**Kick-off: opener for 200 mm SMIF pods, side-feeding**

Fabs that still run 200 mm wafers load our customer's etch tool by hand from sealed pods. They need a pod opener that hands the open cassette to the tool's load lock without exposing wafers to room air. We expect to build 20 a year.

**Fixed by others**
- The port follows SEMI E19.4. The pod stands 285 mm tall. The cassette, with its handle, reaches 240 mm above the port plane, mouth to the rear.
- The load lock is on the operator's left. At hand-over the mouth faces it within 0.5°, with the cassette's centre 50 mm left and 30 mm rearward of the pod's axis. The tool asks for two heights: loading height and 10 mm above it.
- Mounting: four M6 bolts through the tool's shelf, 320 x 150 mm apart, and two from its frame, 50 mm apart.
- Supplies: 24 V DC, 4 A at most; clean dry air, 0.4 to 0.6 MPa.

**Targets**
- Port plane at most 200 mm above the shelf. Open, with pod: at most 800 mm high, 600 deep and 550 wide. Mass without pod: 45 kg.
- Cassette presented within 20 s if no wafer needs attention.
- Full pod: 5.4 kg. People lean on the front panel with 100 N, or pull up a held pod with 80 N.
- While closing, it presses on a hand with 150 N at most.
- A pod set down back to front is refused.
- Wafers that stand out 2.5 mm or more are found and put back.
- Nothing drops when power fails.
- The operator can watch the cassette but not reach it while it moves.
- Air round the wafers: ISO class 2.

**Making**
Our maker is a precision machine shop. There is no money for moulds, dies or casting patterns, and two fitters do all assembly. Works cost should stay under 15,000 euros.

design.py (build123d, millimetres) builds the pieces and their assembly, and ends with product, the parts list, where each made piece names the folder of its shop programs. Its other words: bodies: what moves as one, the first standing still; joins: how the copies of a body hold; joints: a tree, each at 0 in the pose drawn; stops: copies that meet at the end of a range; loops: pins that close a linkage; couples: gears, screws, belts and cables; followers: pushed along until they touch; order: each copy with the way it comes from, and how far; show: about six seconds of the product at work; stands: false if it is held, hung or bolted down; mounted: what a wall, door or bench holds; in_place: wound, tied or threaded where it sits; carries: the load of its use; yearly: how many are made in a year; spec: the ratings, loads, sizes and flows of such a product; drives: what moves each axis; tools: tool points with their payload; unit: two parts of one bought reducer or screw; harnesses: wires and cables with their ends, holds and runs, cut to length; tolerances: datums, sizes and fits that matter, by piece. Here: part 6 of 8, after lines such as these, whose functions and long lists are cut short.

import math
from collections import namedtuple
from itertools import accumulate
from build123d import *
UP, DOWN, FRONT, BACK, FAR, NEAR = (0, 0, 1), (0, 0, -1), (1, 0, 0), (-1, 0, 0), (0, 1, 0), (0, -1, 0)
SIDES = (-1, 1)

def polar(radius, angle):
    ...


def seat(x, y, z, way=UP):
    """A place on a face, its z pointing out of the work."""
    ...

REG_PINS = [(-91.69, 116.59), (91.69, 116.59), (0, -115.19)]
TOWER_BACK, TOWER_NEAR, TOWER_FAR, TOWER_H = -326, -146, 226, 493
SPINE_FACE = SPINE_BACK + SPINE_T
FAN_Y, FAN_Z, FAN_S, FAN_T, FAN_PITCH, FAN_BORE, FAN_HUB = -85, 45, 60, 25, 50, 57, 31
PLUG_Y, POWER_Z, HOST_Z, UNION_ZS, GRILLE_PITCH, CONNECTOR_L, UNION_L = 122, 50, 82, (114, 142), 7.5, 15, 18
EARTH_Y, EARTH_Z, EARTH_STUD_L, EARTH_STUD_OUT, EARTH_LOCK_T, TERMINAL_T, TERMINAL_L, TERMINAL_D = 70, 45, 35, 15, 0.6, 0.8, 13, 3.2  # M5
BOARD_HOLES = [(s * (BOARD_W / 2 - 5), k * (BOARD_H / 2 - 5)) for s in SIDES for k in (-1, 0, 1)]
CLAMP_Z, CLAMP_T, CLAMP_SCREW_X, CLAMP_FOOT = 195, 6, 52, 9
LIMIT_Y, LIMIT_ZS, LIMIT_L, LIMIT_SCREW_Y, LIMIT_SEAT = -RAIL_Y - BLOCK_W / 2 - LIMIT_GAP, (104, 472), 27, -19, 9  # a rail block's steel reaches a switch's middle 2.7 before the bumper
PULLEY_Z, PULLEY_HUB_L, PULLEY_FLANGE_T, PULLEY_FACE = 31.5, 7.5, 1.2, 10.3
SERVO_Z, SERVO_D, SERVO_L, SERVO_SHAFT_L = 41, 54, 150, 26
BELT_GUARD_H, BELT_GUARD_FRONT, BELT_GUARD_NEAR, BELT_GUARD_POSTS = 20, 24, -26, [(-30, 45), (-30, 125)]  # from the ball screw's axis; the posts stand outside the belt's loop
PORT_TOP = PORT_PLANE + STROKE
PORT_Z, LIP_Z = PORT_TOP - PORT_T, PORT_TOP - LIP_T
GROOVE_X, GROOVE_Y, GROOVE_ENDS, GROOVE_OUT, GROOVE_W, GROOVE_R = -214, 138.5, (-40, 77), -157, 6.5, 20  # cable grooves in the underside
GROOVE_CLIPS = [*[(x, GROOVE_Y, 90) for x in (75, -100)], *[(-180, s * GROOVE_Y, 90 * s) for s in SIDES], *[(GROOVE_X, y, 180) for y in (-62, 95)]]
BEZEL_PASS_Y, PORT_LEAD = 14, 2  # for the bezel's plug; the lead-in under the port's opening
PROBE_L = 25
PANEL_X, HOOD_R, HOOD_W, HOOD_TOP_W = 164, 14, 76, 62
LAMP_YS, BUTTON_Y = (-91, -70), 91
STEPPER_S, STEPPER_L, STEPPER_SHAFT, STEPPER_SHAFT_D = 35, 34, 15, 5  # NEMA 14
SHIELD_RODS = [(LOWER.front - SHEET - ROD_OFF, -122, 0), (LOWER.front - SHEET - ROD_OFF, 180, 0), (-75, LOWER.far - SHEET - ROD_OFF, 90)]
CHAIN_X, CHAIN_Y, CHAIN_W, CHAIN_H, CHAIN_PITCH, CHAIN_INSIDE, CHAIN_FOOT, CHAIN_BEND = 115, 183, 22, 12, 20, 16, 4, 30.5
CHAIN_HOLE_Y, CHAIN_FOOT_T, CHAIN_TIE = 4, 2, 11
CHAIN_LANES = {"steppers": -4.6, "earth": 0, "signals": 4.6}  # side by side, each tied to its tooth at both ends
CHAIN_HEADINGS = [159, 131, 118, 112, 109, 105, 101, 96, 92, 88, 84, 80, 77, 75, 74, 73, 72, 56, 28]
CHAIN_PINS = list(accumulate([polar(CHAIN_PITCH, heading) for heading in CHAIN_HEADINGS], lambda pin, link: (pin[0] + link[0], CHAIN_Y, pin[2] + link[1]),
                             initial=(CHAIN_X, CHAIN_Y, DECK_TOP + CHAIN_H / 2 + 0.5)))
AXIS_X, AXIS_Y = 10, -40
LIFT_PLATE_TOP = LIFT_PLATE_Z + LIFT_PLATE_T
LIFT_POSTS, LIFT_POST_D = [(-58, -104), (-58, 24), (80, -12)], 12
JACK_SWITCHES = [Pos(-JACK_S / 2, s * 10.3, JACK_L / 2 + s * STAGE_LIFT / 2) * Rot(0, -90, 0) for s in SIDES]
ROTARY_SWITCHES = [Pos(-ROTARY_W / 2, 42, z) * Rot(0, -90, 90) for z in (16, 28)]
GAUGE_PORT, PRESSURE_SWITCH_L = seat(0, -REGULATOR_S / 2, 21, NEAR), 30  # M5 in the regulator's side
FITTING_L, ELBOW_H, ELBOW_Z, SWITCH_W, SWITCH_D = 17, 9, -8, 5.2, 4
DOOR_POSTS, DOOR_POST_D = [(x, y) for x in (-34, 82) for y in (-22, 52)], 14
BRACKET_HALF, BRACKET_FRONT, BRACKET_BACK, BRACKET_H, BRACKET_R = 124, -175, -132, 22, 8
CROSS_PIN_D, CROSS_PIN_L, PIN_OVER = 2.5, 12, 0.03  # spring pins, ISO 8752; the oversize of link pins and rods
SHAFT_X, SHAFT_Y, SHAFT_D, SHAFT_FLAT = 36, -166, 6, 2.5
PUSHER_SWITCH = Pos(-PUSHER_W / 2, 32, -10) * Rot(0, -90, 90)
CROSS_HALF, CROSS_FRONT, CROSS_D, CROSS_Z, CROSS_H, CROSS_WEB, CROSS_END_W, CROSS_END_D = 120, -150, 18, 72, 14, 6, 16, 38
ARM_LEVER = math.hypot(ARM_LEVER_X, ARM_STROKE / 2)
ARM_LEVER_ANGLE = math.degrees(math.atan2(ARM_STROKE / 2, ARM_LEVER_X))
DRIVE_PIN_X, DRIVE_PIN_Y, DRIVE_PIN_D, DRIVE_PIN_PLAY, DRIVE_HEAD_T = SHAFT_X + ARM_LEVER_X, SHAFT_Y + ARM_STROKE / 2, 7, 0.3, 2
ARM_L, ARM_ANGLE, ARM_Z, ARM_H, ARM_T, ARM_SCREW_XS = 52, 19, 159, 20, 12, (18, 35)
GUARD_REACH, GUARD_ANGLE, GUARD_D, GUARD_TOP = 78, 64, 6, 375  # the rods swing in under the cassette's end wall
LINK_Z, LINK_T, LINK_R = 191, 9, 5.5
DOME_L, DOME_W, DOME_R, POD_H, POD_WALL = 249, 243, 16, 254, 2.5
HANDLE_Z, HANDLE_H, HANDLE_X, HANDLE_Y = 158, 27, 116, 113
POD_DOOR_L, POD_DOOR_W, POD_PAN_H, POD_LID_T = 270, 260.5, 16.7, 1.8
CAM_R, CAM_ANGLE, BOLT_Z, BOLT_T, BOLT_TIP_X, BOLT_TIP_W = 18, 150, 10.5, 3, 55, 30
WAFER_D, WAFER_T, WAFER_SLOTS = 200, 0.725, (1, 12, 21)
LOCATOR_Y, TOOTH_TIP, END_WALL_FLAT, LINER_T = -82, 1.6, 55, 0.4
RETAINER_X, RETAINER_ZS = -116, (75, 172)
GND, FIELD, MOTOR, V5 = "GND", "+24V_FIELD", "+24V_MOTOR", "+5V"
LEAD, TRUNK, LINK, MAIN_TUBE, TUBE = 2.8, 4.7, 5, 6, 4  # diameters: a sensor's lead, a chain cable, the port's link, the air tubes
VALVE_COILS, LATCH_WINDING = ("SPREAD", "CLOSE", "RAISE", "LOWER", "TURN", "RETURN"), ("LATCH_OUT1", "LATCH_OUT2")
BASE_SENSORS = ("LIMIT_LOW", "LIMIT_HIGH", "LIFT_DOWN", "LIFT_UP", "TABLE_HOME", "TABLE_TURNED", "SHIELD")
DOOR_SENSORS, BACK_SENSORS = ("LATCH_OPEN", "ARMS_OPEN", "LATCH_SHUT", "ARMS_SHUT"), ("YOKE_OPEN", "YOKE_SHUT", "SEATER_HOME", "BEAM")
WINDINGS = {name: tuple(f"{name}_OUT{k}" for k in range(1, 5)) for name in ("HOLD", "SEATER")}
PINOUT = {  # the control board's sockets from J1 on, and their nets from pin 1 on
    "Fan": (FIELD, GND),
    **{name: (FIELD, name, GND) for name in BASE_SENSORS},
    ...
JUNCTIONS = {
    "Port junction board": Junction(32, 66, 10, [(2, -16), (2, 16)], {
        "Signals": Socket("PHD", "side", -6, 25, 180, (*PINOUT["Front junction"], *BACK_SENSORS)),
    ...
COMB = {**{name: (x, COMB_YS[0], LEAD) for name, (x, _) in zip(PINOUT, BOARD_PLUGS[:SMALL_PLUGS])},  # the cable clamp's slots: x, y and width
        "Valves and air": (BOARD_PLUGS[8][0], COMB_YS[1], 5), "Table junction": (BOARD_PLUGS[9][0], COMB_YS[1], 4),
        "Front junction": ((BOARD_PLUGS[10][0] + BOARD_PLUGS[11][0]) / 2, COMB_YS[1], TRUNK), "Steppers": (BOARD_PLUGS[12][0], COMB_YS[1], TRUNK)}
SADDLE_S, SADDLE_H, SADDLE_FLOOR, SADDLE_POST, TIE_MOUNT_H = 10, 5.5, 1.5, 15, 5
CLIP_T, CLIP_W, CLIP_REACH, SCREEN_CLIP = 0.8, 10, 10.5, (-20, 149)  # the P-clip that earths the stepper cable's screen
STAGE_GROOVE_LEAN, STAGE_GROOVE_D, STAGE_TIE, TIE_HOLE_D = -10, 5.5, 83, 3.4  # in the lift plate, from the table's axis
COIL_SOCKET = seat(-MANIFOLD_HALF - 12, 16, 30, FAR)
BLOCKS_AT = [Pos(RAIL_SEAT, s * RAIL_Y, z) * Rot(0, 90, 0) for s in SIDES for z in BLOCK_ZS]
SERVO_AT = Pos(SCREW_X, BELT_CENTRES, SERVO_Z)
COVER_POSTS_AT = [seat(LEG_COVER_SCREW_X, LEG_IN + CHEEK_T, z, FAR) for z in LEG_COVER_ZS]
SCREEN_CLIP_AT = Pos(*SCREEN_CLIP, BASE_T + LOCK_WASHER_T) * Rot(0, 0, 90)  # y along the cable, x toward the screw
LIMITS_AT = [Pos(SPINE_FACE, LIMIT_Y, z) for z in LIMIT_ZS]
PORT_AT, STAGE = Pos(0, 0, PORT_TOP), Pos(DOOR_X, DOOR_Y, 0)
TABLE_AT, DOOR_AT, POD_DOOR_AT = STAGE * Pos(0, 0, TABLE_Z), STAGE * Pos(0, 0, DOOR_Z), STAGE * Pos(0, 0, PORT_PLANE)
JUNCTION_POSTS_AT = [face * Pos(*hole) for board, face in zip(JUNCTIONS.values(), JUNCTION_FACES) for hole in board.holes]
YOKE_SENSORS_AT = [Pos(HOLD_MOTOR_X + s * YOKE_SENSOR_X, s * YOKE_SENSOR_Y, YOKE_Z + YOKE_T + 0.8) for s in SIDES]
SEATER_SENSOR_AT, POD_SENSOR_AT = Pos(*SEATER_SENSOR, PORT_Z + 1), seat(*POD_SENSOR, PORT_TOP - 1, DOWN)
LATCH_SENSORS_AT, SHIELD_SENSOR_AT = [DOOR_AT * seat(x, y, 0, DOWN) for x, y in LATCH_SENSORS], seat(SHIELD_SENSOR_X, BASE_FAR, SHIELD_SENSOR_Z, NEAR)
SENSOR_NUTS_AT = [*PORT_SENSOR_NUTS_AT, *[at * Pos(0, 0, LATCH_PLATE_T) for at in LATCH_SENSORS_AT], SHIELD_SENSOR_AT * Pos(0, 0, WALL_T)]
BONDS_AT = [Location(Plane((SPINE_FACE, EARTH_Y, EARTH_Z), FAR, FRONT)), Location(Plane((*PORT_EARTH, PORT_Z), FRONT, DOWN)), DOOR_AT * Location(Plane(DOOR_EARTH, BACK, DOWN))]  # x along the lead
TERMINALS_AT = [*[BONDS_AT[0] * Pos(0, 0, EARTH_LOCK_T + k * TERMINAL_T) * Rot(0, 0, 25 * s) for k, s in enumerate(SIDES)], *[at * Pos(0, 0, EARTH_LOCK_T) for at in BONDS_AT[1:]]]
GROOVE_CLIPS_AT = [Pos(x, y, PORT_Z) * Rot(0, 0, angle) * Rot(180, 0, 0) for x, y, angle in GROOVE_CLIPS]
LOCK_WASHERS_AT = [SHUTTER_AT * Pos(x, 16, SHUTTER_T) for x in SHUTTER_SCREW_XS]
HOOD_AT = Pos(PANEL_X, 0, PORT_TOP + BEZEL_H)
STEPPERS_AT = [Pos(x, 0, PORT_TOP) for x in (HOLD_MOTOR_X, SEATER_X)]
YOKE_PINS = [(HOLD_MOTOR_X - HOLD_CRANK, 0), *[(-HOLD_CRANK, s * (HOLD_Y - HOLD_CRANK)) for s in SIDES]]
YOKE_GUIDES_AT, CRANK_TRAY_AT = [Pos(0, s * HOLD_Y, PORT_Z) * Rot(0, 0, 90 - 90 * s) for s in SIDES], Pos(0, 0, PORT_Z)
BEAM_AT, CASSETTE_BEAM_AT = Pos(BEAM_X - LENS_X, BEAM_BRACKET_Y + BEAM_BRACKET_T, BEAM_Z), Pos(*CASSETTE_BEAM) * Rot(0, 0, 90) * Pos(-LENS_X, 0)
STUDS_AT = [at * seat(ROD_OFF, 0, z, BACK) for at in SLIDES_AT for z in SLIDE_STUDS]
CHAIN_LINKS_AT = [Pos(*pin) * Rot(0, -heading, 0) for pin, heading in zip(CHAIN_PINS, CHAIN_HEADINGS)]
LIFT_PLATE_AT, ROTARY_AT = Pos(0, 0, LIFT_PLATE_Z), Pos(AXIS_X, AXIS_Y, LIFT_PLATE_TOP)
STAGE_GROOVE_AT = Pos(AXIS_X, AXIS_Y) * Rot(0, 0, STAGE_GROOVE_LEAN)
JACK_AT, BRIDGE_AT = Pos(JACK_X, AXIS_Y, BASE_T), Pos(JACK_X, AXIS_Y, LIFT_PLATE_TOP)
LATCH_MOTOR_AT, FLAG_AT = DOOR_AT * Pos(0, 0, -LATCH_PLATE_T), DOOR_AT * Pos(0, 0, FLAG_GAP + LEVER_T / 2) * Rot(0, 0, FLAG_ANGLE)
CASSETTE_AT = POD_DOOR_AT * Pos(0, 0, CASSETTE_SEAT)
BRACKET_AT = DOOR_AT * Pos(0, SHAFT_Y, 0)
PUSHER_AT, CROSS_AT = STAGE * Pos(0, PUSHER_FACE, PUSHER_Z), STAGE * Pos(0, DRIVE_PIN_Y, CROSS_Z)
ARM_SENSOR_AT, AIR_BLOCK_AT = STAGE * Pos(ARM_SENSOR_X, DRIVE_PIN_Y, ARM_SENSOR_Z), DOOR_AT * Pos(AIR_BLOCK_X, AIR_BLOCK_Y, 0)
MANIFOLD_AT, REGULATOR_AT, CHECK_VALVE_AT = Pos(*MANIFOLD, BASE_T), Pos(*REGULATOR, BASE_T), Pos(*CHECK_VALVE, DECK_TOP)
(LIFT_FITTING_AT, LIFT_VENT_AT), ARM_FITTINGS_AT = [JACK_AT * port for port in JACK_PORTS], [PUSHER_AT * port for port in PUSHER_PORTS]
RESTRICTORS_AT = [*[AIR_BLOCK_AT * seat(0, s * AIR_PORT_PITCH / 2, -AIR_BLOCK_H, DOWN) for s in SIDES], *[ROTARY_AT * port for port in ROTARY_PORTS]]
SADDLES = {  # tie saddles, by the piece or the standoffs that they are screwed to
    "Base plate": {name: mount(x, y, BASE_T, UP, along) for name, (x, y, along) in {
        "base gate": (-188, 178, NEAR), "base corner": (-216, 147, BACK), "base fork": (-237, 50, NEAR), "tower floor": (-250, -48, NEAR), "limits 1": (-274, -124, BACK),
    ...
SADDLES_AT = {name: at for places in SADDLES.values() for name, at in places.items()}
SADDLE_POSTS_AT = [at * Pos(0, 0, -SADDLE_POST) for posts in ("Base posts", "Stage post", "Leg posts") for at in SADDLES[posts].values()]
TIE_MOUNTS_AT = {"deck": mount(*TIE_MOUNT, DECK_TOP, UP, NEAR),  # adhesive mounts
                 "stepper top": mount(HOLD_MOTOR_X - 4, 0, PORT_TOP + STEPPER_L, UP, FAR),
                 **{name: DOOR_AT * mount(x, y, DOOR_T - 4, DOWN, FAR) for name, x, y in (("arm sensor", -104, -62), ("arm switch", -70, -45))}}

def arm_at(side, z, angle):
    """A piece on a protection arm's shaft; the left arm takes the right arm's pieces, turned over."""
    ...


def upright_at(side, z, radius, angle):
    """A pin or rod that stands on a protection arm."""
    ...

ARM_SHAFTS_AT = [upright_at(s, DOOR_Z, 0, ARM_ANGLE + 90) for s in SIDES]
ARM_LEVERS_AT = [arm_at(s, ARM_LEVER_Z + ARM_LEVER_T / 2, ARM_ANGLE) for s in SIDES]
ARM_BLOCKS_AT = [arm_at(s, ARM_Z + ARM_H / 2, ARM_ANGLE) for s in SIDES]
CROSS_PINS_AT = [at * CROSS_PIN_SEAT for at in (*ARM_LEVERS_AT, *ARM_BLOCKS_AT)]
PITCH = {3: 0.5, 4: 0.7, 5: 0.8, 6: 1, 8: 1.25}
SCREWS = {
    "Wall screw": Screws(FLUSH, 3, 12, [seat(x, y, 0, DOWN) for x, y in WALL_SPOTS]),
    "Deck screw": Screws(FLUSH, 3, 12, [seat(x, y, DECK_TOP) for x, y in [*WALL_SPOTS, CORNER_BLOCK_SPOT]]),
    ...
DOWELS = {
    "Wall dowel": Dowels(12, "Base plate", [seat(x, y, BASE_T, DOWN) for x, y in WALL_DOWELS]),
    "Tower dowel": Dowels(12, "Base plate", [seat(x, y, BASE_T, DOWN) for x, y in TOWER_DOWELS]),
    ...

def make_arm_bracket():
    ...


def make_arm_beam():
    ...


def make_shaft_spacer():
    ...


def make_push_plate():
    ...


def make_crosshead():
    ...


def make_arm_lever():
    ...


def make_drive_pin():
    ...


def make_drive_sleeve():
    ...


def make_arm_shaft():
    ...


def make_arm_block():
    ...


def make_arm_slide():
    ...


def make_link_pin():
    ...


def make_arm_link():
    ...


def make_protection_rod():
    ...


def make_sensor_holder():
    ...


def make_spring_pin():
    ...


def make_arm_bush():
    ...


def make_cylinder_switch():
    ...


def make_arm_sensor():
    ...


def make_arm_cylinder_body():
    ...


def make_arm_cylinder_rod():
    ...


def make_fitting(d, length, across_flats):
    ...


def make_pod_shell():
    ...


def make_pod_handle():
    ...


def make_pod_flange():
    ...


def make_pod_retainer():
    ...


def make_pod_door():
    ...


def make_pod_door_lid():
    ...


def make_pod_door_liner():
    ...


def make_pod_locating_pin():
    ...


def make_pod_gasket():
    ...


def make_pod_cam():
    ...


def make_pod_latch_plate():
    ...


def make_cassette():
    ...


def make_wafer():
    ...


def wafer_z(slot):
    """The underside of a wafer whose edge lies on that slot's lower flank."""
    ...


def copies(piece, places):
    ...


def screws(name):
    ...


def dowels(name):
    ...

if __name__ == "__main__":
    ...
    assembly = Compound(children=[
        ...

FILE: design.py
        BRACKET_AT * make_arm_bracket(),  # Arm bracket-1
        BRACKET_AT * make_arm_beam(),  # Arm beam-1
        *copies(make_arm_bush(), [BRACKET_AT * seat(s * SHAFT_X, 0, z, way) for z, way in ((0, UP), (-BRACKET_H, DOWN)) for s in SIDES]),  # Arm bush
        PUSHER_AT * make_arm_cylinder_body(),  # Arm cylinder body-1
        PUSHER_AT * make_arm_cylinder_rod(),  # Arm cylinder rod-1
        PUSHER_AT * PUSHER_SWITCH * make_cylinder_switch(),  # Arm switch-1
        *copies(make_fitting(5, 3.5, 8), ARM_FITTINGS_AT),  # Straight fitting
        PUSHER_AT * make_push_plate(),  # Push plate-1
        CROSS_AT * make_crosshead(),  # Crosshead-1
        *copies(make_arm_shaft(), ARM_SHAFTS_AT),  # Arm shaft
        *copies(make_arm_lever(), ARM_LEVERS_AT),  # Arm lever
        *copies(make_shaft_spacer(), ARM_SHAFTS_AT),  # Shaft spacer
        *copies(make_spring_pin(), CROSS_PINS_AT),  # Cross pin
        *copies(make_drive_pin(), [upright_at(s, CROSS_Z, ARM_LEVER, ARM_LEVER_ANGLE) for s in SIDES]),  # Drive pin
        *copies(make_drive_sleeve(), [upright_at(s, CROSS_Z + CROSS_WEB + DRIVE_PIN_PLAY, ARM_LEVER, ARM_LEVER_ANGLE) for s in SIDES]),  # Drive sleeve
        *copies(make_arm_block(), ARM_BLOCKS_AT),  # Arm block
        *copies(make_arm_slide(), ARM_BLOCKS_AT),  # Arm slide
        *copies(make_link_pin(), [upright_at(s, ARM_Z + ARM_H / 2, ARM_L, ARM_ANGLE) for s in SIDES]),  # Link pin
        *copies(make_arm_link(), [arm_at(s, LINK_Z + LINK_T / 2, 0) * Pos(*polar(ARM_L, ARM_ANGLE)) for s in SIDES]),  # Arm link
        *copies(make_protection_rod(), [upright_at(s, LINK_Z + LINK_T, GUARD_REACH, GUARD_ANGLE) for s in SIDES]),  # Protection rod
        ARM_SENSOR_AT * make_sensor_holder(),  # Sensor holder-1
        ARM_SENSOR_AT * seat(0, 0, 0, FRONT) * make_arm_sensor(),  # Arm sensor-1
        PORT_AT * make_pod_shell(),  # Pod shell-1
        *copies(make_pod_handle(), [PORT_AT * Rot(0, 0, turn) * Pos(0, HANDLE_Y, HANDLE_Z) for turn in (0, 180)]),  # Pod handle
        PORT_AT * Pos(0, 0, POD_H) * make_pod_flange(),  # Pod flange-1
        PORT_AT * Pos(RETAINER_X, 0, 0) * make_pod_retainer(),  # Pod retainer-1
        POD_DOOR_AT * make_pod_door(),  # Pod door-1
        POD_DOOR_AT * Pos(0, 0, POD_PAN_H) * make_pod_door_lid(),  # Pod door lid-1
        POD_DOOR_AT * Pos(0, 0, POD_PAN_H + POD_LID_T) * make_pod_door_liner(),  # Pod door liner-1
        POD_DOOR_AT * Pos(0, 0, POD_PAN_H + POD_LID_T) * make_pod_gasket(),  # Pod gasket-1
        POD_DOOR_AT * Pos(0, LOCATOR_Y, POD_PAN_H + POD_LID_T) * make_pod_locating_pin(),  # Pod locating pin-1
        POD_DOOR_AT * make_pod_cam(),  # Pod cam-1
        *copies(make_pod_latch_plate(), [POD_DOOR_AT * Rot(0, 0, turn) * Pos(0, 0, BOLT_Z) for turn in (0, 180)]),  # Pod latch plate
        CASSETTE_AT * make_cassette(),  # Cassette-1
        *copies(make_wafer(), [CASSETTE_AT * Pos(0, 0, wafer_z(slot)) for slot in WAFER_SLOTS]),  # Wafer
        *screws("Wall screw"),  # Wall screw
        *screws("Deck screw"),  # Deck screw
        *screws("Side screw"),  # Side screw
        *screws("Base cover screw"),  # Base cover screw
        *screws("Angle screw"),  # Angle screw
        *screws("Foot screw"),  # Foot screw
        *screws("Levelling screw"),  # Levelling screw
        *screws("Tower foot screw"),  # Tower foot screw
        *screws("Top plate screw"),  # Top plate screw
        *screws("Spine screw"),  # Spine screw
        *screws("Bulkhead screw"),  # Bulkhead screw
        *screws("Wing screw"),  # Wing screw
        *screws("Back screw"),  # Back screw
        *screws("Leg cover screw"),  # Leg cover screw
        *screws("Top cover screw"),  # Top cover screw
        *screws("Fan screw"),  # Fan screw
        *screws("Board screw"),  # Board screw
        *screws("Rail screw"),  # Rail screw
        *screws("Carriage screw"),  # Carriage screw
        *screws("Carriage arm screw"),  # Carriage arm screw
        *screws("Nut housing screw"),  # Nut housing screw
        *screws("Ball nut screw"),  # Ball nut screw
        *screws("Support screw"),  # Support screw
        *screws("Pulley set screw"),  # Pulley set screw
        *screws("Servo screw"),  # Servo screw
        *screws("Servo bridge screw"),  # Servo bridge screw
        *screws("Limit switch screw"),  # Limit switch screw
        *screws("Junction screw"),  # Junction screw
        *screws("Port plate screw"),  # Port plate screw
        *screws("Shutter screw"),  # Shutter screw
        *screws("Bezel ear screw"),  # Bezel ear screw
        *screws("Bezel screw"),  # Bezel screw
        *screws("Hood screw"),  # Hood screw
        *screws("Port rib screw"),  # Port rib screw
        *screws("Rear guide screw"),  # Rear guide screw
        *screws("Stepper screw"),  # Stepper screw
        *screws("Yoke guide screw"),  # Yoke guide screw
        *screws("Hold-down set screw"),  # Hold-down set screw
        *screws("Stepper set screw"),  # Stepper set screw
        *screws("Seater set screw"),  # Seater set screw
        *screws("Beam bracket screw"),  # Beam bracket screw
        *screws("Beam sensor screw"),  # Beam sensor screw
        *screws("Shield screw"),  # Shield screw
        *screws("Shield rod screw"),  # Shield rod screw
        *screws("Chain screw"),  # Chain screw
        *screws("Lift post screw"),  # Lift post screw
        *screws("Stage foot screw"),  # Stage foot screw
        *screws("Lift bush screw"),  # Lift bush screw
        *screws("Lift cylinder screw"),  # Lift cylinder screw
        *screws("Lift rod screw"),  # Lift rod screw
        *screws("Lift bridge screw"),  # Lift bridge screw
        *screws("Rotary actuator screw"),  # Rotary actuator screw
        *screws("Table screw"),  # Table screw
        *screws("Door post screw"),  # Door post screw
        *screws("Port door screw"),  # Port door screw
        *screws("Latch motor screw"),  # Latch motor screw
        *screws("Latch plate screw"),  # Latch plate screw
        *screws("Arm bracket screw"),  # Arm bracket screw
        *screws("Arm cylinder screw"),  # Arm cylinder screw
        *screws("Push plate screw"),  # Push plate screw
        *screws("Crosshead screw"),  # Crosshead screw
        *screws("Arm slide screw"),  # Arm slide screw
        *screws("Sensor holder screw"),  # Sensor holder screw
        *screws("Air block screw"),  # Air block screw
        *screws("Check valve screw"),  # Check valve screw
        *screws("Air unit screw"),  # Air unit screw
        *screws("Belt guard screw"),  # Belt guard screw
        *screws("Cable clamp screw"),  # Cable clamp screw
        *screws("Saddle screw"),  # Saddle screw
        *screws("Groove clip screw"),  # Groove clip screw
        *screws("Rod washer screw"),  # Rod washer screw
        *screws("Stop post screw"),  # Stop post screw
        *screws("Keeper screw"),  # Keeper screw
        *screws("Heat block screw"),  # Heat block screw
        *screws("Aiming screw"),  # Aiming screw
        *screws("Docking pin screw"),  # Docking pin screw
        *screws("Motor cover screw"),  # Motor cover screw
        *screws("Arm beam screw"),  # Arm beam screw
        *screws("Screen clip screw"),  # Screen clip screw
        *screws("Connector plate screw"),  # Connector plate screw
        *screws("Earth screw"),  # Earth screw
        *screws("Crank tray screw"),  # Crank tray screw
        *screws("Post top screw"),  # Post top screw
        *screws("Home stop screw"),  # Home stop screw
        *screws("Flag set screw"),  # Flag set screw
        *dowels("Wall dowel"),  # Wall dowel
        *dowels("Tower dowel"),  # Tower dowel
        *dowels("Deck dowel"),  # Deck dowel
        *dowels("Carriage dowel"),  # Carriage dowel
        *dowels("Port plate dowel"),  # Port plate dowel
        *dowels("Arm bracket dowel"),  # Arm bracket dowel
        *dowels("Actuator dowel"),  # Actuator dowel
        *dowels("Table dowel"),  # Table dowel
    ])


# ---- The product
PAIRS = ("Connector nut", "Air union", "Union nut", "Profile rail", "Carriage arm", "Upper bumper", "Lower bumper", "Hold-down bearing", "Hold-down shaft",
         "Hold-down latch", "Hold-down lever", "Stepper motor case", "Stepper motor shaft", "Window", "Latch pin", "Arm shaft", "Arm lever", "Drive pin",
         "Drive sleeve", "Arm block", "Arm slide", "Link pin", "Arm link", "Protection rod", "Pod handle", "Pod latch plate", "Small panel nut", "Port junction standoff",
         "Limit switch", "Yoke sensor", "Latch sensor", "Lift switch", "Table switch", "Straight fitting", "Elbow fitting", "Shaft spacer", "Keeper spacer")
COUNTS = {**{name: len(kind.seats) for name, kind in {**SCREWS, **DOWELS}.items()}, **dict.fromkeys(PAIRS, 2),
          "Guard standoff": len(BELT_GUARD_POSTS), "Groove clip": len(GROOVE_CLIPS), "Bulkhead nut": len(SCREWS["Bulkhead screw"].seats),
          "Shield nut": len(SCREWS["Shield screw"].seats), "Standoff": len(BOARD_HOLES), "Rail block": len(BLOCKS_AT), **dict.fromkeys(("Crank pin", "Yoke roller"), len(YOKE_PINS)),
          "Yoke guide": len(YOKE_GUIDES_AT), **dict.fromkeys(("Shield rod", "Shield slide", "Rod washer"), len(SHIELD_RODS)), "Weld stud": len(STUDS_AT), "Slide nut": len(STUDS_AT),
          "Lift post": len(LIFT_POSTS), "Lift bush": len(LIFT_POSTS), "Registration pin": len(REG_PINS), "Arm bush": 4, "Cross pin": len(CROSS_PINS_AT), "Wafer": len(WAFER_SLOTS),
          "Shutter lock washer": len(LOCK_WASHERS_AT), "Drag chain link": len(CHAIN_HEADINGS), "Restrictor": len(RESTRICTORS_AT), "Sensor nut": len(SENSOR_NUTS_AT),
          **dict.fromkeys(("Door post", "Door shim", "Door washer"), len(DOOR_POSTS)), "Junction standoff": len(JUNCTION_POSTS_AT[2:]), "Cover standoff": len(COVER_POSTS_AT),
          "Earth nut": 3, "Earth lock washer": 1 + len(BONDS_AT), "Ring terminal": len(TERMINALS_AT),
          "Tie saddle": len(SADDLES_AT), "Saddle standoff": len(SADDLE_POSTS_AT), "Tie mount": len(TIE_MOUNTS_AT)}
ALUMINIUM, ALUMINIUM_SHEET, STAINLESS, TURNED, ACETAL = "aluminium 6061-T6", "aluminium 5052-H32", "stainless steel 304", "stainless steel 303", "acetal (POM)"
BLACK, CLEAR, BRUSHED, BRIGHT = "#17171c anodised aluminium", "clear anodised aluminium", "#b0a498 brushed stainless steel", "stainless steel"
RAIL = "profile rail and carriage miniature 15, long, 400 long, 6.37 kN"
BALL_SCREW = "ball screw and nut 12 x 4, thread 320 long, 8.8 kN"
FIXED_SUPPORT, FREE_SUPPORT = "fixed bearing unit BK10, two angular contact ball bearings", "floating bearing unit BF10, ball bearing 608"
SERVO = "DC servo motor 54 mm, 24 V 60 W, 0.18 N m, with encoder and spring brake 0.4 N m"
STEPPER = "stepper motor NEMA 14, 34 long, 0.18 N m, 0.8 A"
LATCH_MOTOR = "worm gear motor 24 V 3 W, 10 rpm, 1 N m, self-locking, brushes suppressed by chokes and capacitors"
LIFT_CYLINDER, ARM_CYLINDER = "air cylinder ISO 21287, bore 32, stroke 12, with two magnetic switches", "guided air cylinder 16 x 50, with magnetic switch"
ROTARY = "pneumatic rotary table actuator, twin rack, bore 25, 9.3 N m at 5 bar, 90 degrees, with ball bearing, shock absorbers and two magnetic switches"
POD_SHELL, POD_DOOR = "200 mm SMIF pod, shell, SEMI E19.4", "200 mm SMIF pod, door, SEMI E19.4"


def every(*names):
    """All copies of these pieces; a name with its number stands for that copy."""
    return [copy for name in names for copy in ([name] if name[-1].isdigit() or name[0] == "@" else [f"{name}-{k + 1}" for k in range(COUNTS.get(name, 1))])]


def made(material, finish, *names, **more):
    return {name: {"folder": name.lower().replace(" ", "_").replace("-", "_"), "material": material, "finish": finish, **more} for name in names}


def unit(bought, material, finish, grams, *threads, **more):
    return {"bought": bought, "material": material, "finish": finish, "grams": grams, **({"threads": list(threads)} if threads else {}), **more}


def thread(d, start, end, male=False, pitch=None):
    """A thread between two points, or between two heights on the piece's axis."""
    start, end = (list(p) if isinstance(p, tuple) else [0, 0, p] for p in (start, end))
    return {"male": male, "d": d, "pitch": pitch or PITCH[d], "from": start, "to": end}


def tapped(d, spots, z0, z1):
    return [thread(d, (x, y, z0), (x, y, z1)) for x, y in spots]


def ported(d, depth, ports, pitch=None):
    return [thread(d, tuple(point(port)), tuple(point(port, z=-depth)), pitch=pitch) for port in ports]


def pulley(teeth, bore, hub, grams):
    z = -PULLEY_HUB_L / 2
    return unit(f"flanged HTD 3M pulley with hub, {teeth} teeth, 9 wide, bored {bore} H8", "aluminium 6061", CLEAR, grams,
                thread(3, (bore / 2, 0, z), (hub / 2, 0, z)), thread(3, (0, bore / 2, z), (0, hub / 2, z)))


def point(place, x=0, y=0, z=0):
    return [round(v, 3) for v in (place * Pos(x, y, z)).position]


def joined(how, pieces, to):
    """Each copy to the one piece, or to the copy of its own number."""
    first, second = every(pieces), every(to)
    return [[copy, second[k % len(second)], how] for k, copy in enumerate(first)]


def joint(name, kind, on, moves, at, axis, limits=None, **more):
    return {"name": name, "type": kind, "on": on, "moves": moves, "at": at, "axis": list(axis), **({"range": list(limits)} if limits else {}), **more}


def slot(track, pin, at, along):
    return {"between": [track, pin], "type": "slot", "at": at, "axis": list(UP), "along": list(along)}


def first(*names):
    return {"put": every(*names)}


def put(way, travel, *names):
    return {"put": every(*names), "from": list(way), "travel": travel}


def group(name, *steps):
    return {"group": name, "steps": list(steps)}


def listed_way(place):
    return tuple(round(v, 4) + 0 for v in Plane(place).z_dir)


def screwed(*names, only=None):
    """The steps that drive these sets of screws home, one for each way that they point."""
    steps = {}
    for name in names:
        for k, place in enumerate(SCREWS[name].seats, 1):
            if not only or k in only:
                way = listed_way(place)
                steps.setdefault((name, way), put(way, SCREWS[name].length + 12))["put"].append(f"{name}-{k}")
    return list(steps.values())


def saddle_numbers(*pieces):
    return [list(SADDLES_AT).index(name) + 1 for piece in pieces for name in SADDLES[piece]]


def saddle_parts(*pieces):
    return [f"{name}-{k}" for name in ("Tie saddle", "Saddle screw") for k in saddle_numbers(*pieces)]


def saddled(*pieces):
    """The steps that screw the tie saddles to these pieces."""
    numbers, steps = saddle_numbers(*pieces), {}
    for k in numbers:
        way = listed_way(SCREWS["Saddle screw"].seats[k - 1])
        steps.setdefault(way, put(way, 10))["put"].append(f"Tie saddle-{k}")
    return [*steps.values(), *screwed("Saddle screw", only=numbers)]


def pinned(name):
    return put(listed_way(DOWELS[name].seats[0]), DOWELS[name].length + 12, name)


def from_under_carriage(name):
    return {"put": every(name), "path": [[0, 0, 20], [60, 0, 0], [0, 0, 500]]}


def cross_pinned(k):
    return put(listed_way(CROSS_PINS_AT[k - 1]), CROSS_PIN_L + 12, f"Cross pin-{k}")


def chain_bends(headings):
    return [before - after for before, after in zip([180, *headings], [*headings, 0])]


def chain_joint(k):
    """A pin of the drag chain. Links up to the closing pin stand on the deck; the others hang from the port plate."""
    on, moves = CHAIN_BODIES[k:k + 2][::1 if k < CHAIN_CLOSED else -1]
    bend, play = chain_bends(CHAIN_HEADINGS)[k], 2 * (0 < k < len(CHAIN_HEADINGS))
    return joint(f"chain pin {k + 1}", "hinge", on, moves, list(CHAIN_PINS[k]), FAR if k < CHAIN_CLOSED else NEAR, (-bend - play, CHAIN_BEND - bend), limp=True)


def elevator_to(level, seconds):
    """A move of the elevator. The drag chain rolls out along deck and port plate, with a half circle between."""
    (x0, _, z0), (x1, _, z1), links = CHAIN_PINS[0], CHAIN_PINS[-1], len(CHAIN_HEADINGS)
    step, middle = 2 * math.degrees(math.atan(CHAIN_PITCH / (z1 - z0 + level - CHAIN_SAG))), (links + (x0 - x1) / CHAIN_PITCH) / 2
    headings = [min(max(90 - (k + 0.5 - middle) * step, 0), 180) for k in range(links)] if level else CHAIN_HEADINGS
    pins = {f"chain pin {k + 1}": round(now - drawn, 2) for k, (now, drawn) in enumerate(zip(chain_bends(headings), chain_bends(CHAIN_HEADINGS))) if k not in CHAIN_FREE}
    return {"move": {"elevator": level, **pins}, "seconds": seconds, "steady": True}


# ---- Harnesses. In a run
CORE_COLOURS = ("white", "brown", "green", "yellow", "grey", "pink", "blue", "red", "black", "violet", "grey-pink", "red-blue", "white-green", "brown-green")  # DIN 47100

SUPPLY_COLOURS, SIGNAL_COLOURS = {FIELD: "red", MOTOR: "red", V5: "orange", GND: "black"}, ("white", "yellow", "green", "blue", "grey", "violet", "brown", "pink")
WINDING_COLOURS, EARTH_WIRE = ("black", "green", "red", "blue"), "0.75 mm2 flex green-yellow"
AMPS = {"VIN": 4, "SERVO_LEAD": 3, "SERVO_OUT1": 3, "BRAKE_PLUS": 0.3, "BRAKE": 0.3, FIELD: 0.15, GND: 0.2, MOTOR: 0.05, V5: 0.04, "STOP_A": 0.03, "STOP_B": 0.03,
        **dict.fromkeys(PINOUT["Steppers"], 0.8), **dict.fromkeys(LATCH_WINDING, 0.3), **dict.fromkeys((*VALVE_COILS, "READY_LAMP", "FAULT_LAMP"), 0.02)}
SIGNAL_AMPS, SENSOR_AMPS = 0.005, 0.03  # like AMPS, the most that one wire carries without end
BASE_WIRED, PORT_WIRED, CHAIN_FITTED = "Connector plate screw-1", "Junction screw-4", f"Drag chain link-{len(CHAIN_HEADINGS)}"
CONTROL, (PORT_BOARD, BACK_BOARD, DOOR_BOARD) = "Control board", JUNCTIONS


def pinout(board):
    return PINOUT if board == CONTROL else {name: socket.nets for name, socket in JUNCTIONS[board].sockets.items()}


def plug(board, name, **more):
    """The crimp housing on a board's socket; a printed sleeve behind it bears the socket's reference."""
    reference = f"J{list(pinout(board)).index(name) + 1}"
    return {"board": f"{board}-1", "ref": reference, "keyed": f"sleeve marked {reference}", **more}


def end(copy, by, place, x=0, y=0, z=0, out=UP, **more):
    """An end on a bought unit, in that unit's own coordinates."""
    return {"on": copy, "by": by, "at": point(place, x, y, z), "out": list(listed_way(place * seat(0, 0, 0, out))), **more}


def ring(k, on, **more):
    return end(on, "ring M5", TERMINALS_AT[k - 1], TERMINAL_L, 0, TERMINAL_D / 2 + 0.1, FRONT, drawn=f"Ring terminal-{k}", **more)


def ties(d, *names, **more):
    """Cable ties round a bundle of that diameter, on these saddles or adhesive mounts."""
    holds = {}
    for name in names:
        piece, places, height = ("Tie saddle", SADDLES_AT, SADDLE_H) if name in SADDLES_AT else ("Tie mount", TIE_MOUNTS_AT, TIE_MOUNT_H)
        at = places[name]
        holds[name] = {"tie": f"{piece}-{list(places).index(name) + 1}", "at": point(at, z=height + d / 2), "along": list(listed_way(at * seat(0, 0, 0, FRONT))), **more}
    return holds


def comb(name, **more):
    return {"by": "Cable clamp-1", "at": [*COMB[name][:2], CLAMP_Z], "along": list(DOWN), **more}


def groove_clip(k, d, along):
    return {"by": f"Groove clip-{k}", "at": point(GROOVE_CLIPS_AT[k - 1], z=-d / 2), "along": list(along), "after": "Groove clip screw-1"}


def groove_tape(x, y, d, along):
    """Polyimide tape over a groove of the port plate, where the hold-downs' yoke leaves no room for a clip."""
    return {"by": "tape", "on": "Port plate-1", "at": point(Pos(x, y, PORT_Z), z=d / 2), "along": list(along)}


def breakout(x, y, z, along):
    return {"at": [x, y, z], "along": list(along)}


def run(*via, **more):
    return {"via": [list(item) if isinstance(item, tuple) else item for item in via], **more}


def harness(name, after, ends, holds, runs, wires=(), cables=()):
    return {"name": name, "after": after, "ends": ends, "holds": holds, "runs": runs, "wires": list(wires), "cables": list(cables)}


def wires(size, start, nets, goal, goal_nets, colours=None):
    """One wire for each net of the goal, from the start's pin of that net."""
    colours = colours or [SUPPLY_COLOURS.get(net, SIGNAL_COLOURS[k % len(SIGNAL_COLOURS)]) for k, net in enumerate(goal_nets)]
    return [[net, f"{start}.{nets.index(net) + 1}", f"{goal}.{pin}", f"{size} {colour}", AMPS.get(net, SIGNAL_AMPS)]
            for pin, (net, colour) in enumerate(zip(goal_nets, colours), 1) if net]


def cable(kind, start, goal, nets):
    return {"kind": kind, "d": TRUNK, "from": start, "to": goal,
            "cores": [[net, str(pin), str(pin), colour, AMPS.get(net, SIGNAL_AMPS)] for pin, (net, colour) in enumerate(zip(nets, CORE_COLOURS), 1)]}


def sensor_lead(signal, start, goal, nets=None):
    """A PNP sensor's own lead, cut to length and crimped; colours of EN 60947-5-2."""
    nets = nets or (FIELD, signal, GND)
    cores = ((FIELD, "brown", SENSOR_AMPS), (signal, "black", SIGNAL_AMPS), (GND, "blue", SENSOR_AMPS))
    return {"kind": "3x0.1 PUR flex sensor cable", "d": LEAD, "from": start, "to": goal,
            "cores": [[net, str(nets.index(net) + 1), str(pin), colour, amps] for pin, (net, colour, amps) in enumerate(cores, 1)]}


def sensor(name, after, board, signal, lead, *via, holds=None):
    return harness(name, after, {"sensor": lead, "plug": plug(board, signal)}, holds or {}, [run("sensor", *via, "plug")], cables=[sensor_lead(signal, "plug", "sensor")])


def tube(d, colour, start, goal):
    return {"kind": f"{colour} PU hose {d}x{ {MAIN_TUBE: 4, TUBE: 2.5}[d]}", "d": d, "from": start, "to": goal}


def tower_harnesses():
    """The leads of the two panel connectors and of the servo, to the sockets at the control board's edge."""
    power, host = (end(copy, "lead", seat(TOWER_BACK, PLUG_Y, z, FRONT), z=CONNECTOR_L) for copy, z in (("Power connector-1", POWER_Z), ("Host connector-1", HOST_Z)))
    servo, encoder = PINOUT["Servo and brake"], PINOUT["Servo encoder"]
    return [
        harness("Power inlet", BASE_WIRED, {"inlet": power, "plug": plug(CONTROL, "24 V inlet")}, ties(3.5, "power 1", "power 2"),
                [run("inlet", 150, (-290, 130, 62), (-276, 144, 120), "power 1", 148, (-272, 150, 245), (-268, 170, 285), "power 2", 75, (-236, 196, 338), "plug", cover="twisted")],
                [["VIN", "plug.1", "inlet.1", "AWG20 brown", AMPS["VIN"]], [GND, "plug.2", "inlet.3", "AWG20 blue", AMPS["VIN"]]]),
        harness("Host", BASE_WIRED, {"host": host, "plug": plug(CONTROL, "Host")}, ties(5.5, "host 1", "host 2"),
                [run("host", 125, (-296, 128, 84), (-288, 146, 115), "host 1", 95, (-280, 158, 206), (-256, 173, 214), "host 2", 70, (-228, 194, 262), "plug", cover="braid")],
                wires("AWG24", "plug", PINOUT["Host"], "host", PINOUT["Host"], CORE_COLOURS)),
        harness("Servo and brake", BASE_WIRED,
                {"motor": end("Servo motor case-1", "lead", SERVO_AT, SERVO_D / 2, 0, 90, FRONT), "brake": end("Servo motor case-1", "lead", SERVO_AT, 23, 0, 114, FRONT),
                 "plug": plug(CONTROL, "Servo and brake")},
                {"join": breakout(-234, 195, 175, UP), **ties(4.5, "servo")},
                [run("motor", 55, "join", cover="twisted"), run("brake", 27, "join", cover="twisted"), run("join", 120, (-240, 188, 240), "servo", 70, (-230, 198, 312), "plug", cover="braid")],
                [*wires("AWG20", "plug", servo, "motor", servo[:2], ("red", "black")), *wires("AWG22", "plug", servo, "brake", servo[2:], ("yellow", "white"))]),
        harness("Encoder", BASE_WIRED, {"encoder": end("Servo motor case-1", "lead", SERVO_AT, 10, 0, SERVO_L), "plug": plug(CONTROL, "Servo encoder")}, {"tie": ties(3, "encoder")["encoder"]},
                [run("encoder", 80, "tie", 80, (-236, 194, 284), "plug", cover="twisted")], wires("AWG26", "plug", encoder, "encoder", encoder))]


def base_harness():
    """Fan, limit switches, the switches of lift and table, valves and pressure switch."""
    leads = dict(zip(BASE_SENSORS, [
        *[end(copy, "lead", at, 6.5, -LIMIT_L + 3, -6, DOWN) for copy, at in zip(every("Limit switch"), LIMITS_AT)],
        *[end(copy, "lead", JACK_AT * at, 11, 0, -SWITCH_D / 2, FRONT) for copy, at in zip(every("Lift switch"), JACK_SWITCHES)],
        *[end(copy, "lead", Pos(point(ROTARY_AT * at)), SWITCH_D / 2, 11, 0, FAR) for copy, at in zip(every("Table switch"), ROTARY_SWITCHES)]]))
    sockets, valves = {**{name: name for name in leads}, "fan": "Fan", "valves": "Valves and air"}, PINOUT["Valves and air"]
    ends = {**leads, **{f"{name} plug": plug(CONTROL, socket) for name, socket in sockets.items()},
            "fan": end("Fan-1", "lead", Pos(SPINE_FACE, FAN_Y, FAN_Z), FAN_T / 2, FAN_S / 2 - 0.2, 0, FAR),
            "valves": end("Valve manifold-1", "Micro-Fit 2x4", MANIFOLD_AT * COIL_SOCKET, row=list(FRONT)),
            "AIR": end("Pressure switch-1", "lead", REGULATOR_AT * GAUGE_PORT, z=PRESSURE_SWITCH_L)}
    holds = {**{f"{name} comb": comb(socket) for name, socket in sockets.items()}, **ties(9.6, "base drop", "base gate"),
             **ties(9, "base corner", "base fork"), **ties(6.7, "stage fork"), **ties(2 * LEAD, "tower floor", "table switches", "limits 1"), **ties(LEAD, *SADDLES["Cheek"])}
    runs = [
        run("fan plug", 25, "fan comb", 85, "base drop", cover="sleeve"),
        run("LIMIT_LOW plug", 35, "LIMIT_LOW comb", 85, "base drop"), run("LIMIT_HIGH plug", 25, "LIMIT_HIGH comb", 85, "base drop"),
        run("LIFT_DOWN plug", 35, "LIFT_DOWN comb", 85, "base drop"), run("LIFT_UP plug", 25, "LIFT_UP comb", 90, "base drop"),
        run("TABLE_HOME plug", 35, "TABLE_HOME comb", 95, "base drop"), run("TABLE_TURNED plug", 25, "TABLE_TURNED comb", 95, "base drop"),
        run("valves plug", 61, "valves comb", 90, "base drop", cover="braid"),
        run("base drop", 120, (-188, 200, 40), "base gate", 48, "base corner", 115, (-238, 120, 13), "base fork", cover="ties"),
        run("base gate", 65, (-181, 150, 30), "valves", cover="braid"),
        run("base fork", 75, (-221, 34, 24), "AIR"),
        run("base fork", 105, (-238, -15, 14), "tower floor", cover="ties"),
        run("tower floor", 95, (-264, -64, 20), (-280, -42, 36), "fan", cover="sleeve"),
        run("tower floor", 95, (-254, -110, 13), "limits 1", cover="ties"),
        run("limits 1", 110, (-304, -123, 40), "LIMIT_LOW"),
        run("limits 1", 130, (-302, -128, 40), "limits 2", 101, "limits 3", 101, "limits 4", 101, "limits 5", 53, "LIMIT_HIGH"),
        run("base fork", 115, (-210, 22, 13), "stage fork", cover="ties"),
        run("stage fork", 140, (-124, 0, 28), (-106, -44, 54), (-90, -50, 58), "LIFT_DOWN"),
        run("stage fork", 125, (-118, 12, 30), (-104, -22, 58), (-90, -30, 63), "LIFT_UP"),
        run("stage fork", 150, (-100, 50, 30), (-62, 70, 38), "table switches", cover="ties"),
        run("table switches", 33, (-33, 27, 37), "TABLE_HOME"), run("table switches", 33, (-33, 27, 47), "TABLE_TURNED")]
    return harness("Base", BASE_WIRED, ends, holds, runs,
                   [*wires("AWG26", "fan plug", PINOUT["Fan"], "fan", PINOUT["Fan"]), *wires("AWG26", "valves plug", valves, "valves", VALVE_COILS),
                    [MOTOR, "valves plug.7", "valves.7", "AWG22 red", AMPS[MOTOR]]],  # the coils' common lies behind the 4 A fuse alone
                   [*[sensor_lead(name, f"{name} plug", name) for name in leads], sensor_lead("AIR", "valves plug", "AIR", valves)])


def table_harness():
    """Loose PTFE wires in a braid, and the door's earth lead. They flex with the lift behind the lift plate, and twist with the table in the actuator's hollow shaft."""
    nets = PINOUT["Table junction"]
    ends = {"plug": plug(CONTROL, "Table junction"), "door": plug(DOOR_BOARD, "Trunk", fitted_in_place=True, after="@door"), "stud": ring(1, "Earth stud-1"), "bond": ring(4, "Earth screw-2", fitted_in_place=True)}
    holds = {"comb": comb("Table junction"), **ties(3.6, "table drop", "table gate"), **ties(2.3, "door earth"), **ties(4.7, "table 1", "table 2", "table 3"),
             **ties(4.7, "table top", after="Table screw-1"), **ties(2.3, "door bond", after="Table screw-1"),
             "lift plate": {"tie": "Lift plate-1", "at": point(STAGE_GROOVE_AT, 0, STAGE_TIE, LIFT_PLATE_TOP - STAGE_GROOVE_D / 2), "along": list(listed_way(STAGE_GROOVE_AT * seat(0, 0, 0, NEAR)))}}
    runs = [run("plug", 65, "comb", 95, "table drop", 120, (-174, 197, 32), "table gate", 110, (-166, 146, 14), (-140, 137, 14), "table 1", 95, "table 2", 62, (24, 133, 14), "table 3", 85, "lift plate",
                215, (17, 0, 17), (12.5, -26, 14), (AXIS_X, AXIS_Y, 30), (AXIS_X, AXIS_Y, 90), (-4, -36, 104), "table top", 70, (-66, -26, 106), "door", cover="braid"),
            run("stud", 125, (-290, 104, 36), (-256, 144, 36), "door earth", 140, (-190, 146, 46), (-160, 140, 44), "table 1"),
            run("table top", 46, (-42, -17, 100), "door bond", 90, (0, -14, 106), (8, -36, 132), "bond")]
    return harness("Table", BASE_WIRED, ends, holds, runs, [*wires("AWG26 PTFE", "plug", nets, "door", nets), ["PE", "stud.1", "bond.1", EARTH_WIRE]])


def door_harnesses():
    """The leads under the port door, plugged on the bench."""
    after = "Straight fitting-1"
    latch = [end(copy, "lead", at, z=PROBE_L) for copy, at in zip(every("Latch sensor"), LATCH_SENSORS_AT)]
    return [
        sensor("Latch open sensor", after, DOOR_BOARD, "LATCH_OPEN", latch[0], 90, (-24, -66, 104), (-54, -54, 107)),
        sensor("Latch shut sensor", after, DOOR_BOARD, "LATCH_SHUT", latch[1], 56, (-56, -57, 104)),
        sensor("Arms open switch", after, DOOR_BOARD, "ARMS_OPEN", end("Arm switch-1", "lead", Pos(point(PUSHER_AT * PUSHER_SWITCH)), SWITCH_D / 2, 11, 0, FAR),
               105, (-78, -124, 98), (-98, -114, 138), "arm switch", 90, (-98, -72, 132), (-86, -54, 113), holds=ties(LEAD, "arm switch")),
        sensor("Arms shut sensor", after, DOOR_BOARD, "ARMS_SHUT", end("Arm sensor-1", "lead", ARM_SENSOR_AT, -30, out=BACK),
               120, (-172, -178, 105), (-142, -142, 134), "arm sensor", 130, (-118, -62, 134), (-92, -40, 113), holds=ties(LEAD, "arm sensor")),
        harness("Latch motor", after, {"motor": end("Latch motor case-1", "solder", LATCH_MOTOR_AT, -8.5, 62.5, -12.5, FAR, row=list(UP)), "plug": plug(DOOR_BOARD, "LATCH")}, {},
                [run("motor", 75, (-48, 21, 124), (-54, 0, 116), "plug", cover="twisted")], wires("AWG24", "plug", LATCH_WINDING, "motor", LATCH_WINDING, ("red", "black")))]


def chain_harness():
    """The two cables and the earth lead of the drag chain, plugged at both ends so that they can be changed; the shield sensor's lead goes with them along the base."""
    signals = JUNCTIONS[PORT_BOARD].sockets["Signals"].nets
    chained = CHAIN_PITCH * len(CHAIN_HEADINGS) + 2 * CHAIN_TIE - 1  # a cable rounds the corners between the links
    ends = {"front": plug(CONTROL, "Front junction"), "back": plug(CONTROL, "Back sensors"), "drivers": plug(CONTROL, "Steppers"), "shield plug": plug(CONTROL, "SHIELD"),
            "jacket": {"by": "strip", "at": [*COMB["Front junction"][:2], CLAMP_Z + 14], "along": list(UP)},
            "signals": plug(PORT_BOARD, "Signals", after=CHAIN_FITTED), "steppers": plug(PORT_BOARD, "Steppers", after=CHAIN_FITTED),
            "shield": end("Shield sensor-1", "lead", SHIELD_SENSOR_AT, z=PROBE_L), "stud": ring(2, "Earth stud-1"), "bond": ring(3, "Earth screw-1", after="Earth screw-1")}
    holds = {"signals comb": comb("Front junction"), "steppers comb": comb("Steppers"), "shield comb": comb("SHIELD"),
             "screen": {"by": "Screen clip-1", "at": point(SCREEN_CLIP_AT, z=CLIP_T + TRUNK / 2), "along": list(FRONT)},
             **ties(2.3, "earth"), **ties(2 * TRUNK, "trunk drop", "trunk gate", "trunk 1"), **ties(TRUNK + LEAD, "trunk 2", "trunk 3"), **ties(TRUNK, "stepper cable"),
             **{f"{lane} {part}": {"tie": f"Drag chain {part}-1", "at": point(Pos(*pin), CHAIN_TIE, y), "along": list(BACK), "after": CHAIN_FITTED}
                for lane, y in CHAIN_LANES.items() for part, pin in (("foot", CHAIN_PINS[0]), ("head", CHAIN_PINS[-1]))}}
    runs = [run("front", 50, "jacket"), run("back", 50, "jacket"),
            run("jacket", 14, "signals comb", 90, "trunk drop"), run("shield plug", 35, "shield comb", 90, "trunk drop"), run("drivers", 61, "steppers comb", 95, "trunk drop"),
            run("stud", 125, (-296, 96, 46), (-256, 142, 46), "earth", 140, (-165, 148, 50), "trunk 1"),
            run("trunk drop", 125, (-160, 205, 48), "trunk gate", 80, (-150, 154, 16), "trunk 1", 90, "trunk 2", 95, "trunk 3", cover="ties"),
            run("trunk 1", 81, "screen", 100, "stepper cable", 141, (124, 162, 22), (152, 169, 48), "steppers foot"),
            run("trunk 3", 90, (104, 160, 9), (123, 147, 11), "shield"),
            run("trunk 3", 120, (122, 176, 32), (142, 182, 56), "earth foot"), run("trunk 3", 125, (122, 180, 30), (144, 186, 55), "signals foot"),
            *[run(f"{lane} foot", chained, *[point(at, CHAIN_PITCH / 2, y) for at in CHAIN_LINKS_AT], f"{lane} head")
              for lane, y in CHAIN_LANES.items()],
            run("earth head", 49, (132, 181, 404), (134, 166, 402), "bond"), run("steppers head", 85, (149, 160, 406), "steppers"), run("signals head", 100, (153, 164, 404), "signals")]
    cores = [[net, f"{start}.{PINOUT[socket].index(net) + 1}", f"jacket.{pin}", f"0.08 mm2 {colour}", AMPS.get(net, SIGNAL_AMPS)]
             for pin, (net, colour) in enumerate(zip(signals, CORE_COLOURS), 1) for start, socket in [("back", "Back sensors") if net in BACK_SENSORS else ("front", "Front junction")]]
    return harness("Chain", BASE_WIRED, ends, holds, runs, [*cores, ["PE", "stud.1", "bond.1", EARTH_WIRE]],
                   [cable("14x0.08 PUR chain cable", "jacket", "signals", signals), cable("8x0.14 screened PUR chain cable", "drivers", "steppers", PINOUT["Steppers"]),
                    sensor_lead("SHIELD", "shield plug", "shield")])


def port_harnesses():
    """The link between the port's two junction boards, and the leads of its sensors and steppers, plugged on the bench."""
    leads = BACK_SENSORS[1:]
    yoke = [end(copy, "lead", at, z=PROBE_L) for copy, at in zip(every("Yoke sensor"), YOKE_SENSORS_AT)]
    near = dict(zip(leads, (yoke[0], end("Seater sensor-1", "lead", SEATER_SENSOR_AT, z=PROBE_L), end("Beam sensor-1", "lead", BEAM_AT, -19, 6, out=BACK))))
    dx, dy = polar(GROOVE_R, 45)
    near_corner, far_corner = (groove_tape(GROOVE_X + GROOVE_R - dx, s * (GROOVE_Y - GROOVE_R + dy), d, (-1, -s, 0)) for s, d in zip(SIDES, (LEAD, LINK)))
    return [
        harness("Port link", PORT_WIRED, {"front": plug(PORT_BOARD, "Link"), "back": plug(BACK_BOARD, "Link")},
                {**ties(LINK, "link"), **{f"clip {k}": groove_clip(k, LINK, BACK) for k in (1, 2, 4)}, "clip 6": groove_clip(6, LINK, NEAR),
                 "tape": groove_tape(0, GROOVE_Y, LINK, BACK), "corner": far_corner},
                [run("front", 65, (152, 92, 383), "link", 85, (134, 136, 407), (110, GROOVE_Y, 414), "clip 1", 75, "tape", 100, "clip 2", 80, "clip 4", 30, "corner", 39, "clip 6", 40, "back", cover="braid")],
                wires("AWG26", "front", LINK_NETS, "back", LINK_NETS, (*SIGNAL_COLOURS, None, None, "red", "black", *CORE_COLOURS[-4:]))),
        harness("Near sensors", PORT_WIRED, {**near, **{f"{name} plug": plug(BACK_BOARD, name) for name in leads}},
                {**ties(5.8, "stepper top"), "clip 3": groove_clip(3, LEAD, BACK), "corner": near_corner, "clip 5": groove_clip(5, LEAD, FAR)},
                [run("YOKE_SHUT", 75, (-226, -36, 460), "stepper top", 45, "YOKE_SHUT plug"), run("SEATER_HOME", 47, "stepper top", 52, "SEATER_HOME plug"),
                 run("BEAM", 80, (-148, -167, 405), (-160, -149, 413), "clip 3", 30, "corner", 72, "clip 5", 90, (GROOVE_X, -36, 438), "stepper top", 46, "BEAM plug")],
                cables=[sensor_lead(name, f"{name} plug", name) for name in leads]),
        sensor("Yoke open sensor", PORT_WIRED, BACK_BOARD, "YOKE_OPEN", yoke[1], 79, (-211, 46, 465)),
        sensor("Pod sensor", PORT_WIRED, PORT_BOARD, "POD", end("Pod sensor-1", "lead", POD_SENSOR_AT, z=PROBE_L), 51, (155, 66, 380)),
        sensor("Cassette sensor", PORT_WIRED, PORT_BOARD, "CASSETTE", end("Cassette sensor-1", "lead", CASSETTE_BEAM_AT, 19, 6, out=FRONT), 55, "cassette", 58, holds=ties(LEAD, "cassette")),
        *[harness(f"{title} stepper", PORT_WIRED, {"motor": end(copy, "lead", at, -s * STEPPER_S / 2, -4 * s, STEPPER_L - 4, (-s, 0, 0)), "plug": plug(BACK_BOARD, name)}, {},
                  [run("motor", *via, "plug", cover="twisted")], wires("AWG26", "plug", WINDINGS[name], "motor", WINDINGS[name], WINDING_COLOURS))
          for title, name, copy, at, s, via in zip(("Hold-down", "Seater"), WINDINGS, every("Stepper motor case"), STEPPERS_AT, SIDES,
                                                   ((50, (-193, 16, 452), (-204, 25, 450)), (75, (-192, 4, 459), (-198, 32, 455))))]]


def bezel_harness():
    """Lamps, button and tag reader, one wire to a contact; the plug goes down through the port plate's grommet as the bezel is put on."""
    nets = JUNCTIONS[PORT_BOARD].sockets["Bezel"].nets
    ends = {"plug": plug(PORT_BOARD, "Bezel", after="@bezel", fitted_in_place=True), "reader": end("Tag reader-1", "lead", HOOD_AT, out=DOWN),
            **{name: end(copy, "solder", HOOD_AT, 0, y, -20, DOWN, row=list(FRONT))
               for name, copy, y in (("ready", "Ready lamp-1", LAMP_YS[0]), ("fault", "Fault lamp-1", LAMP_YS[1]), ("key", "Push button-1", BUTTON_Y))}}
    pins = ("ready.1", "ready.2", "fault.1", "fault.2", "key.1", "key.2", "reader.1", "reader.2", "reader.3", "reader.4")
    return harness("Bezel", saddle_parts("Bezel")[-1], ends, {**ties(2.4, "lamps"), **ties(2, "button"), "join": breakout(PANEL_X, BEZEL_PASS_Y, PORT_TOP + 4, DOWN)},
                   [run("ready", 60, (PANEL_X, -76, 426), "lamps", 65, (PANEL_X + 4, -4, 436), "join"), run("fault", 34, (PANEL_X, -63, 430), "lamps"), run("key", 45, (PANEL_X, 82, 428), "button", 50, "join"),
                    run("reader", 38, (PANEL_X, 0, 444), "join"), run("join", 38, "plug", cover="braid")],
                   [[net, f"plug.{k + 1}", pin, f"AWG26 {SUPPLY_COLOURS.get(net, SIGNAL_COLOURS[k % len(SIGNAL_COLOURS)])}", AMPS.get(net, SIGNAL_AMPS)] for k, (net, pin) in enumerate(zip(nets, pins))])
